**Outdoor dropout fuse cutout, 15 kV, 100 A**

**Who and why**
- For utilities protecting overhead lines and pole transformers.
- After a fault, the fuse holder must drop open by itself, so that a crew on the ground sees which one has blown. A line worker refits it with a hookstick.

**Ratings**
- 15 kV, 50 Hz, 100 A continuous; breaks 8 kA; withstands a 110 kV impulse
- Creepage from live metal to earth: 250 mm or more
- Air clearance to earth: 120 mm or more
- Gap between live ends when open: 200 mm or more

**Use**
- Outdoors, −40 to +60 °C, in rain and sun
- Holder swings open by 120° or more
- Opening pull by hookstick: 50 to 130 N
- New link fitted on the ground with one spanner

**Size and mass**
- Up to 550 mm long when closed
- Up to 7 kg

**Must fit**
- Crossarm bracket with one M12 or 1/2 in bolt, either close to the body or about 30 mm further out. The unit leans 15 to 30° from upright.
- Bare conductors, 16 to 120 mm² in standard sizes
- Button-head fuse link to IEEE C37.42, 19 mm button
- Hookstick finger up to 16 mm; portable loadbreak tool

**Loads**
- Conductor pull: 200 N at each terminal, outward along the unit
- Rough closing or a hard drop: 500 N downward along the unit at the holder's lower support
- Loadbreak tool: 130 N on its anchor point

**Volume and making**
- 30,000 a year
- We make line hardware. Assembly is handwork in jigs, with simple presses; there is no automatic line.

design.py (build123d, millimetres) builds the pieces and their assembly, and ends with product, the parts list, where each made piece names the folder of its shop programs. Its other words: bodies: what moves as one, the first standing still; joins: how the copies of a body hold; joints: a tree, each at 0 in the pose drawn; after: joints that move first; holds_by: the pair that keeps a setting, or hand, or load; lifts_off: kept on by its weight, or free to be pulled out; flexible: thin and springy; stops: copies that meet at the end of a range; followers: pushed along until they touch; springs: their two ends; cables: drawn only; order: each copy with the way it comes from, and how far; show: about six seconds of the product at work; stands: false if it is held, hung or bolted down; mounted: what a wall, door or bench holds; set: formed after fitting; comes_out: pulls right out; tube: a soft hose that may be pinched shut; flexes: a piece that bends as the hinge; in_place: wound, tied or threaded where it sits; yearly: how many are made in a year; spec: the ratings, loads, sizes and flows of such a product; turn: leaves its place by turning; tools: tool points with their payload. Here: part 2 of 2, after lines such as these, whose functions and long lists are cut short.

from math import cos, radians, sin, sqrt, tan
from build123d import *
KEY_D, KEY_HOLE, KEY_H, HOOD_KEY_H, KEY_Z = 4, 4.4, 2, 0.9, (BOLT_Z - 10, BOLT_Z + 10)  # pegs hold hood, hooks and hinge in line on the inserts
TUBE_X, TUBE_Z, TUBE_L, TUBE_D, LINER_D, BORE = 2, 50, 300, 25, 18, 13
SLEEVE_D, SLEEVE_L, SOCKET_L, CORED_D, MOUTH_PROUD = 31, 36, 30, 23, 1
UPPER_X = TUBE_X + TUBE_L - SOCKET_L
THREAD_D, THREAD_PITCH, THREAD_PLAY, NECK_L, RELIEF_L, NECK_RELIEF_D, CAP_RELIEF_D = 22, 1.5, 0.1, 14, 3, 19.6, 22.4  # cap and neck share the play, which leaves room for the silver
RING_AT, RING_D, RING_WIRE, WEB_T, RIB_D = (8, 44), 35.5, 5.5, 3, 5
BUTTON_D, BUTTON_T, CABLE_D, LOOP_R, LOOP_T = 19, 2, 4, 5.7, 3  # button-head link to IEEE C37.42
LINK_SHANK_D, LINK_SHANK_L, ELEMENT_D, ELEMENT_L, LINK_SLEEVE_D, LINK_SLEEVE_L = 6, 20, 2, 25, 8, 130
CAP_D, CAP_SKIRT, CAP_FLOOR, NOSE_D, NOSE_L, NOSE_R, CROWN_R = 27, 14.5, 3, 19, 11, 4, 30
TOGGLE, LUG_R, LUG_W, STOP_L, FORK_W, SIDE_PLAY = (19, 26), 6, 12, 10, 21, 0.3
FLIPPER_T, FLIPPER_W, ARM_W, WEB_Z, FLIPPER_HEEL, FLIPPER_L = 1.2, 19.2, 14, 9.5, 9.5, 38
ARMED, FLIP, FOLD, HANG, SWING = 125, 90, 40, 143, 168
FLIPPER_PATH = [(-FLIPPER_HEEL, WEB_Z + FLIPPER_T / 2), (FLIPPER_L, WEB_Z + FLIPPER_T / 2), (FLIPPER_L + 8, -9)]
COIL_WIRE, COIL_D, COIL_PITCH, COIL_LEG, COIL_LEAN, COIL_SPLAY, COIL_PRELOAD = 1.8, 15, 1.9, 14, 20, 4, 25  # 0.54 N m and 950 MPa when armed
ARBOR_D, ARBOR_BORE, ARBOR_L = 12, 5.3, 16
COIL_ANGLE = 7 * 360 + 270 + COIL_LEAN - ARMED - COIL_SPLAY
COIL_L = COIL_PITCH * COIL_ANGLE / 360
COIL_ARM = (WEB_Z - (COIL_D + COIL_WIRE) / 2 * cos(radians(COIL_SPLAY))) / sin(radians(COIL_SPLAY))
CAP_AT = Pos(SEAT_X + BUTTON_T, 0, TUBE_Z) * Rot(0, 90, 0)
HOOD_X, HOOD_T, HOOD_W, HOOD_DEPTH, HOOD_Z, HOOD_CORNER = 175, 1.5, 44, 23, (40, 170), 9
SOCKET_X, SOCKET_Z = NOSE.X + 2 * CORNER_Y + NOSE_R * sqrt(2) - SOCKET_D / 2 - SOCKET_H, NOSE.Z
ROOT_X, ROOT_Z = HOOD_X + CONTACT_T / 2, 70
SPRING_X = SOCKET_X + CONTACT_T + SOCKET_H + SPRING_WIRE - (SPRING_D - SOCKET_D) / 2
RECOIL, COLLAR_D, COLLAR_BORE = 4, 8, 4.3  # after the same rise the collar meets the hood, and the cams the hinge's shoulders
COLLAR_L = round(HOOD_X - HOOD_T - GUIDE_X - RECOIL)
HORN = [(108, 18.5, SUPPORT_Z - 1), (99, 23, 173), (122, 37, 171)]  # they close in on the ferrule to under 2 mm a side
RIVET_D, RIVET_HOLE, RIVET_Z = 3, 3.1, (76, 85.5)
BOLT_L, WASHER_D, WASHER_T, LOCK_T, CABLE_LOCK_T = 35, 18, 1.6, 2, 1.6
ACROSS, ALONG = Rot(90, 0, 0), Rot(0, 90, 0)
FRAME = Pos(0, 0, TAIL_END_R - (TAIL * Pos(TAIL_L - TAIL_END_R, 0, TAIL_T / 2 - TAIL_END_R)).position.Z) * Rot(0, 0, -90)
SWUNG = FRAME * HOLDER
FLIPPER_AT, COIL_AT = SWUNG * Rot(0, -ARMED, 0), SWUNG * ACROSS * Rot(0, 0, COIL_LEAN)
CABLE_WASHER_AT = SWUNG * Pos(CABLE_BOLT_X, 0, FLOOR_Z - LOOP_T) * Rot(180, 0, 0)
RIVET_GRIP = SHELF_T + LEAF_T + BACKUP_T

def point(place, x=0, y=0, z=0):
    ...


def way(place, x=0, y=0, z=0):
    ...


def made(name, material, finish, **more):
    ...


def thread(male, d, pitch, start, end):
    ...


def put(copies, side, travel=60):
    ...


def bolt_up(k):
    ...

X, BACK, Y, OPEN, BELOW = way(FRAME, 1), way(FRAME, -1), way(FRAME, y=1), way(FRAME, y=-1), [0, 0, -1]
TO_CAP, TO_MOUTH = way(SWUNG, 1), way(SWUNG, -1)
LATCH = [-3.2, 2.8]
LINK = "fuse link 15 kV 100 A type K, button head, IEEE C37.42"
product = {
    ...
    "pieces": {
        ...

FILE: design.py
        **made("Upper ferrule", "brass CC754S", "brass", threads=thread(True, THREAD_D, THREAD_PITCH, [SLEEVE_L + RELIEF_L, 0, 0], [SLEEVE_L + NECK_L, 0, 0])),
        **made("Tube", "insulation winding", "#a9adbd paint"),  # glass fibre in epoxy
        **made("Liner", "insulation winding", "#c9c7bd plastic"),  # polyester fibre in epoxy
        **made("Cap", "brass C360", "silver", threads=thread(False, THREAD_D, THREAD_PITCH, [0, 0, -CAP_SKIRT], [0, 0, -RELIEF_L])),
        **{name: {"bought": f"carriage bolt M8 x {BOLT_L}, DIN 603, class 8.8, galvanised", "material": "zinc steel", "finish": "galvanised steel", "grams": 18,
                  "threads": thread(True, 8, 1.25, [0, 0, -BOLT_L], [0, 0, 22 - BOLT_L])} for name in ("Insert bolt", "Clamp bolt")},
        "Washer": {"bought": "plain washer M8, JIS B 1256, 8.4 x 18 x 1.6, galvanised", "material": "zinc steel", "finish": "galvanised steel", "grams": 2.5},
        "Lock washer": {"bought": "conical spring washer M8, DIN 6796, 8.4 x 18 x 2, zinc flake", "material": "zinc steel", "finish": "galvanised steel", "grams": 3.1},  # drawn flat, as tightened
        "Nut": {"bought": "ISO4032 M8", "finish": "galvanised steel"},
        "Contact rivet": {"bought": f"RIVET {RIVET_D}x{RIVET_GRIP:g}", "material": "copper", "finish": "#5c553c copper"},
        "Flipper pin": {"bought": "semi-tubular rivet 5 x 67, stainless", "material": "stainless steel 304", "finish": "stainless steel", "grams": 11, "set": True},
        "Toggle pin": {"bought": "semi-tubular rivet 5 x 24, stainless", "material": "stainless steel 304", "finish": "stainless steel", "grams": 4.2, "set": True},
        "Arbor": {"bought": f"round spacer M5 x {ARBOR_L}, bore {ARBOR_BORE}, outside {ARBOR_D}, stainless", "material": "stainless steel 304", "finish": "stainless steel", "grams": 11.5},
        "Recoil collar": {"bought": f"round spacer M4 x {COLLAR_L}, bore {COLLAR_BORE}, outside {COLLAR_D}, stainless", "material": "stainless steel 304", "finish": "stainless steel", "grams": 3.7},
        "Ferrule pin": {"bought": "slotted spring pin ISO 8752 3 x 24, stainless", "material": "stainless spring steel 301", "finish": "stainless steel", "grams": 0.8, "flexible": True},
        "Cable bolt": {"bought": "ISO4017 M6x16", "material": "stainless steel 304", "finish": "stainless steel"},
        "Cable washer": {"bought": "large washer ISO7093 M6, 18 x 1.6, stainless", "material": "stainless steel 304", "finish": "stainless steel", "grams": 2.8},
        "Cable lock washer": {"bought": "spring lock washer M6, DIN 127 B, 6.1 x 11.8 x 1.6, stainless", "material": "stainless spring steel 301", "finish": "stainless steel", "grams": 0.8},
        # One bought link, drawn as its head, the end that melts off it, and the loop under the cable bolt
        "Link head": {"bought": LINK, "material": "copper", "finish": "tin", "grams": 16},
        "Link tail": {"bought": LINK, "material": "copper", "finish": "tin", "grams": 5},
        "Link loop": {"bought": LINK, "material": "copper", "finish": "tin", "grams": 2},
    },
    "bodies": {
        "frame": ["Insulator-1"],
        "trunnion": ["Trunnion-1", "Flipper pin-1", "Flipper spring-1", "Arbor-1", "Cable bolt-1", "Cable washer-1", "Cable lock washer-1", "Link loop-1"],
        "flipper": ["Flipper-1"],
        "tube": ["Tube-1", "Liner-1", "Lower ferrule-1", "Upper ferrule-1", "Ferrule pin-1", "Ferrule pin-2", "Ferrule pin-3", "Toggle pin-1", "Link head-1"],
        "cap": ["Cap-1"],
        "tail": ["Link tail-1"],
        "latch": ["Top contact-1", "Guide pin-1", "Recoil collar-1"],
    },
    "joins": [
        # The cement is poured, and keys into the cavities' grooves and the inserts' notches
        *([plug, other, "glue"] for plug, insert in (("Centre plug-1", "Centre insert-1"), ("End plug-1", "End insert-1"), ("End plug-2", "End insert-2")) for other in ("Insulator-1", insert)),
        ["Guide pin-1", "Top contact-1", "stake"],
        ["Hook rod-1", "Hook support-1", "weld"],  # MAG, along the support's end
        *([other, "Tube-1", "glue"] for other in ("Liner-1", "Lower ferrule-1", "Upper ferrule-1")),  # the tube's resin cures on the liner; the ferrules are bonded in a jig that lines up ring and fork
        ["Ferrule pin-1", "Lower ferrule-1", "press"], ["Ferrule pin-2", "Upper ferrule-1", "press"], ["Ferrule pin-3", "Upper ferrule-1", "press"],  # 3.4 when free, drawn as driven in
        ["Toggle pin-1", "Lower ferrule-1", "stake"], ["Flipper pin-1", "Trunnion-1", "stake"],
    ],
    "joints": [
        {"name": "swing", "type": "hinge", "on": "frame", "moves": "trunnion", "at": point(SWUNG), "axis": OPEN, "range": [0, SWING], "holds_by": "hand", "lifts_off": True},  # the top contact latches it shut; unlatched, it falls, hangs, and can be lifted out
        {"name": "toggle", "type": "hinge", "on": "trunnion", "moves": "tube", "at": point(SWUNG * ACROSS, *TOGGLE), "axis": Y, "range": [0, FOLD], "after": {"flip": FLIP, "swing": 60}, "holds_by": ["Flipper-1", "Lower ferrule-1"]},
        {"name": "flip", "type": "hinge", "on": "trunnion", "moves": "flipper", "at": point(SWUNG), "axis": OPEN, "range": [0, FLIP], "holds_by": "load"},  # the link's tail holds it until the element melts
        {"name": "melt", "type": "slide", "on": "tube", "moves": "tail", "at": point(SWUNG * CAP_AT), "axis": TO_MOUTH, "range": [0, LINK_SLEEVE_L], "comes_out": True, "holds_by": "load"},  # the element melts and parts once
        {"name": "unscrew", "type": "screw", "on": "tube", "moves": "cap", "at": point(SWUNG * CAP_AT), "axis": TO_CAP, "pitch": THREAD_PITCH, "range": [0, 9 * 360], "after": {"swing": 60}, "comes_out": True},
        {"name": "latch", "type": "hinge", "on": "frame", "moves": "latch", "at": point(FRAME, ROOT_X, 0, ROOT_Z), "axis": Y, "range": LATCH, "flexes": "Top contact-1"},  # the leaf bends along its length, and its foot stays bolted
    ],
    "followers": [{"joint": "latch", "between": ["Top contact-1", "Cap-1"], "toward": -1}],
    "stops": [
        {"joint": "swing", "at": SWING, "between": ["Trunnion-1", "Hinge-1"]},
        {"joint": "toggle", "at": 0, "between": ["Lower ferrule-1", "Trunnion-1"]},
        {"joint": "toggle", "at": FOLD, "between": ["Lower ferrule-1", "Trunnion-1"]},
        {"joint": "flip", "at": FLIP, "between": ["Flipper-1", "Trunnion-1"]},
        {"joint": "latch", "at": LATCH[0], "between": ["Guide pin-1", "Hood-1"]},
        {"joint": "latch", "at": LATCH[1], "between": ["Recoil collar-1", "Hood-1"]},
    ],
    "springs": [
        {"copy": "Contact spring-1", "from": ["frame", point(FRAME, HOOD_X - HOOD_T, 0, SOCKET_Z)], "to": ["latch", point(FRAME, SPRING_X, 0, SOCKET_Z)]},
        {"copy": "Flipper spring-1", "from": ["trunnion", point(COIL_AT, COIL_D / 2, COIL_LEG, COIL_L / 2)], "to": ["flipper", point(COIL_AT * Rot(0, 0, -COIL_ANGLE), COIL_D / 2, -COIL_ARM, -COIL_L / 2)]},
    ],
    "cables": [{"d": CABLE_D, "finish": "tin", "through": [
        ["tail", point(SWUNG * CAP_AT, z=-2 * LINK_SHANK_L - ELEMENT_L), TO_MOUTH],
        ["tube", point(SWUNG, TUBE_X, 0, TUBE_Z - (BORE - CABLE_D) / 2), TO_MOUTH],
        ["flipper", point(FLIPPER_AT, FLIPPER_PATH[2][0], 0, FLIPPER_PATH[2][1] + 0.5), way(FLIPPER_AT, 1, 0, 2)],
        ["flipper", point(FLIPPER_AT, FLIPPER_L + 5, 0, WEB_Z - 4), way(FLIPPER_AT, -2, 0, 5)],
        ["flipper", point(FLIPPER_AT, FLIPPER_L - 3, 0, WEB_Z + FLIPPER_T + CABLE_D / 2), way(FLIPPER_AT, -1)],
        ["flipper", point(FLIPPER_AT, 0, 0, WEB_Z + FLIPPER_T + CABLE_D / 2), way(FLIPPER_AT, -1)],
        ["trunnion", point(CABLE_WASHER_AT, 0, LOOP_R, -LOOP_T / 2), TO_CAP]]}],
    "order": [
        {"put": ["Insulator-1"]},
        put("Centre insert-1", BELOW), {"put": ["Centre plug-1"], "in_place": "poured"},
        put("End insert-1", X), {"put": ["End plug-1"], "in_place": "poured"},
        put("End insert-2", BACK, 80), {"put": ["End plug-2"], "in_place": "poured"},
        {"group": "hood", "steps": [
            {"put": ["Hood-1"]}, put("Contact spring-1, Recoil collar-1", BACK),
            {**put("Top contact-1", way(FRAME, -2, 0, 3)), "turn": {"at": point(FRAME, ROOT_X, 0, ROOT_Z + 2), "axis": OPEN, "angle": 34}}, put("Guide pin-1", X)]},
        {"group": "hooks", "steps": [{"put": ["Hook support-1"]}, put("Hook rod-1", BACK)]},
        {"put": ["@hooks"], "path": [way(FRAME, -2 * KEY_H), [0, 0, 60]]}, put("@hood", X), put("Top terminal-1", X), *bolt_up(1),
        {"group": "hinge", "steps": [{"put": ["Hinge-1"]}, put("Lower contact-1, Lower contact-2", BACK), put("Backup leaf-1, Backup leaf-2", BACK), put(", ".join(f"Contact rivet-{k}" for k in range(1, 5)), X)]},
        put("@hinge", BACK), put("Lower terminal-1", BACK), *bolt_up(2),
        *(step for k in (1, 2) for step in (put(f"Clamp seat-{k}", BELOW), put(f"Clamp keeper-{k}", BELOW), *bolt_up(k + 2))),
        {"group": "tube", "steps": [{"put": ["Liner-1"]}, {"put": ["Tube-1"], "in_place": "wound"}, put("Lower ferrule-1", TO_MOUTH), put("Upper ferrule-1", TO_CAP), put("Ferrule pin-1, Ferrule pin-2, Ferrule pin-3", Y)]},
        {"group": "holder", "steps": [
            {"put": ["Trunnion-1"]}, put("@tube", way(SWUNG, z=1)), put("Toggle pin-1", Y),
            put("Flipper spring-1, Arbor-1", way(SWUNG, z=-1)), {**put("Flipper-1", way(SWUNG, z=-1)), "turn": {"at": point(SWUNG), "axis": OPEN, "angle": 40}}, put("Flipper pin-1", OPEN, 70),
            {"group": "link", "steps": [{"put": ["Link head-1", "Link tail-1"]}]}, put("@link", TO_CAP, LINK_SLEEVE_L), put("Cap-1", TO_CAP),
            *(put(name, way(SWUNG, z=-1)) for name in ("Link loop-1", "Cable washer-1", "Cable lock washer-1", "Cable bolt-1"))]},  # the loop is bent from the tail that comes out of the tube
        {"put": ["@holder"], "turn": {"at": point(SWUNG), "axis": OPEN, "angle": HANG}, "path": [way(FRAME, 26), [0, 0, 13], way(FRAME, -150, 0, 300)]},
    ],
    "show": [
        {"move": {"melt": 40, "flip": FLIP}, "seconds": 0.6},
        {"move": {"toggle": FOLD, "swing": FOLD - 2, "melt": 55}, "seconds": 0.7},
        {"move": {"swing": 120}, "seconds": 0.9},
        {"move": {"swing": HANG, "toggle": 0, "melt": 40}, "seconds": 0.8},
        {"move": {"melt": 0, "flip": 0}, "seconds": 1},
        {"move": {"swing": 0}, "seconds": 2},
    ],
    "stands": False,
    "mounted": ["Centre insert-1"],
    "spec": {
        "volts": 15000, "amps": 100, "hz": 50, "ka": 8, "bil_kv": 110, "watts_lost": 12, "cooling": "AN", "use": "outdoor", "celsius": [-40, 60],
        "mates": [*([f"Clamp keeper-{k}", "bare conductor 16 to 120 mm2"] for k in (1, 2)), ["Centre insert-1", "crossarm bracket"]],
        "swap": {"pull": [0, 0, 1], "grip": "Upper ferrule-1", "release": "latch", "live": True, "tools": True},
        "loads": [{"on": "Upper ferrule-1", "newtons": 130, "way": [0, 0, 1], "at": point(SWUNG, UPPER_X + RING_AT[0], 0, TUBE_Z + RING_AT[1] + RING_D / 2)},
                  {"on": "Top terminal-1", "newtons": 200, "way": X}, {"on": "Lower terminal-1", "newtons": 200, "way": BACK},
                  {"on": "Hook rod-1", "newtons": 130, "way": BACK, "at": point(FRAME, *HORN[1])}, {"on": "Trunnion-1", "newtons": 500, "way": BACK, "at": point(SWUNG * ACROSS, *TOGGLE)}],
    },
}
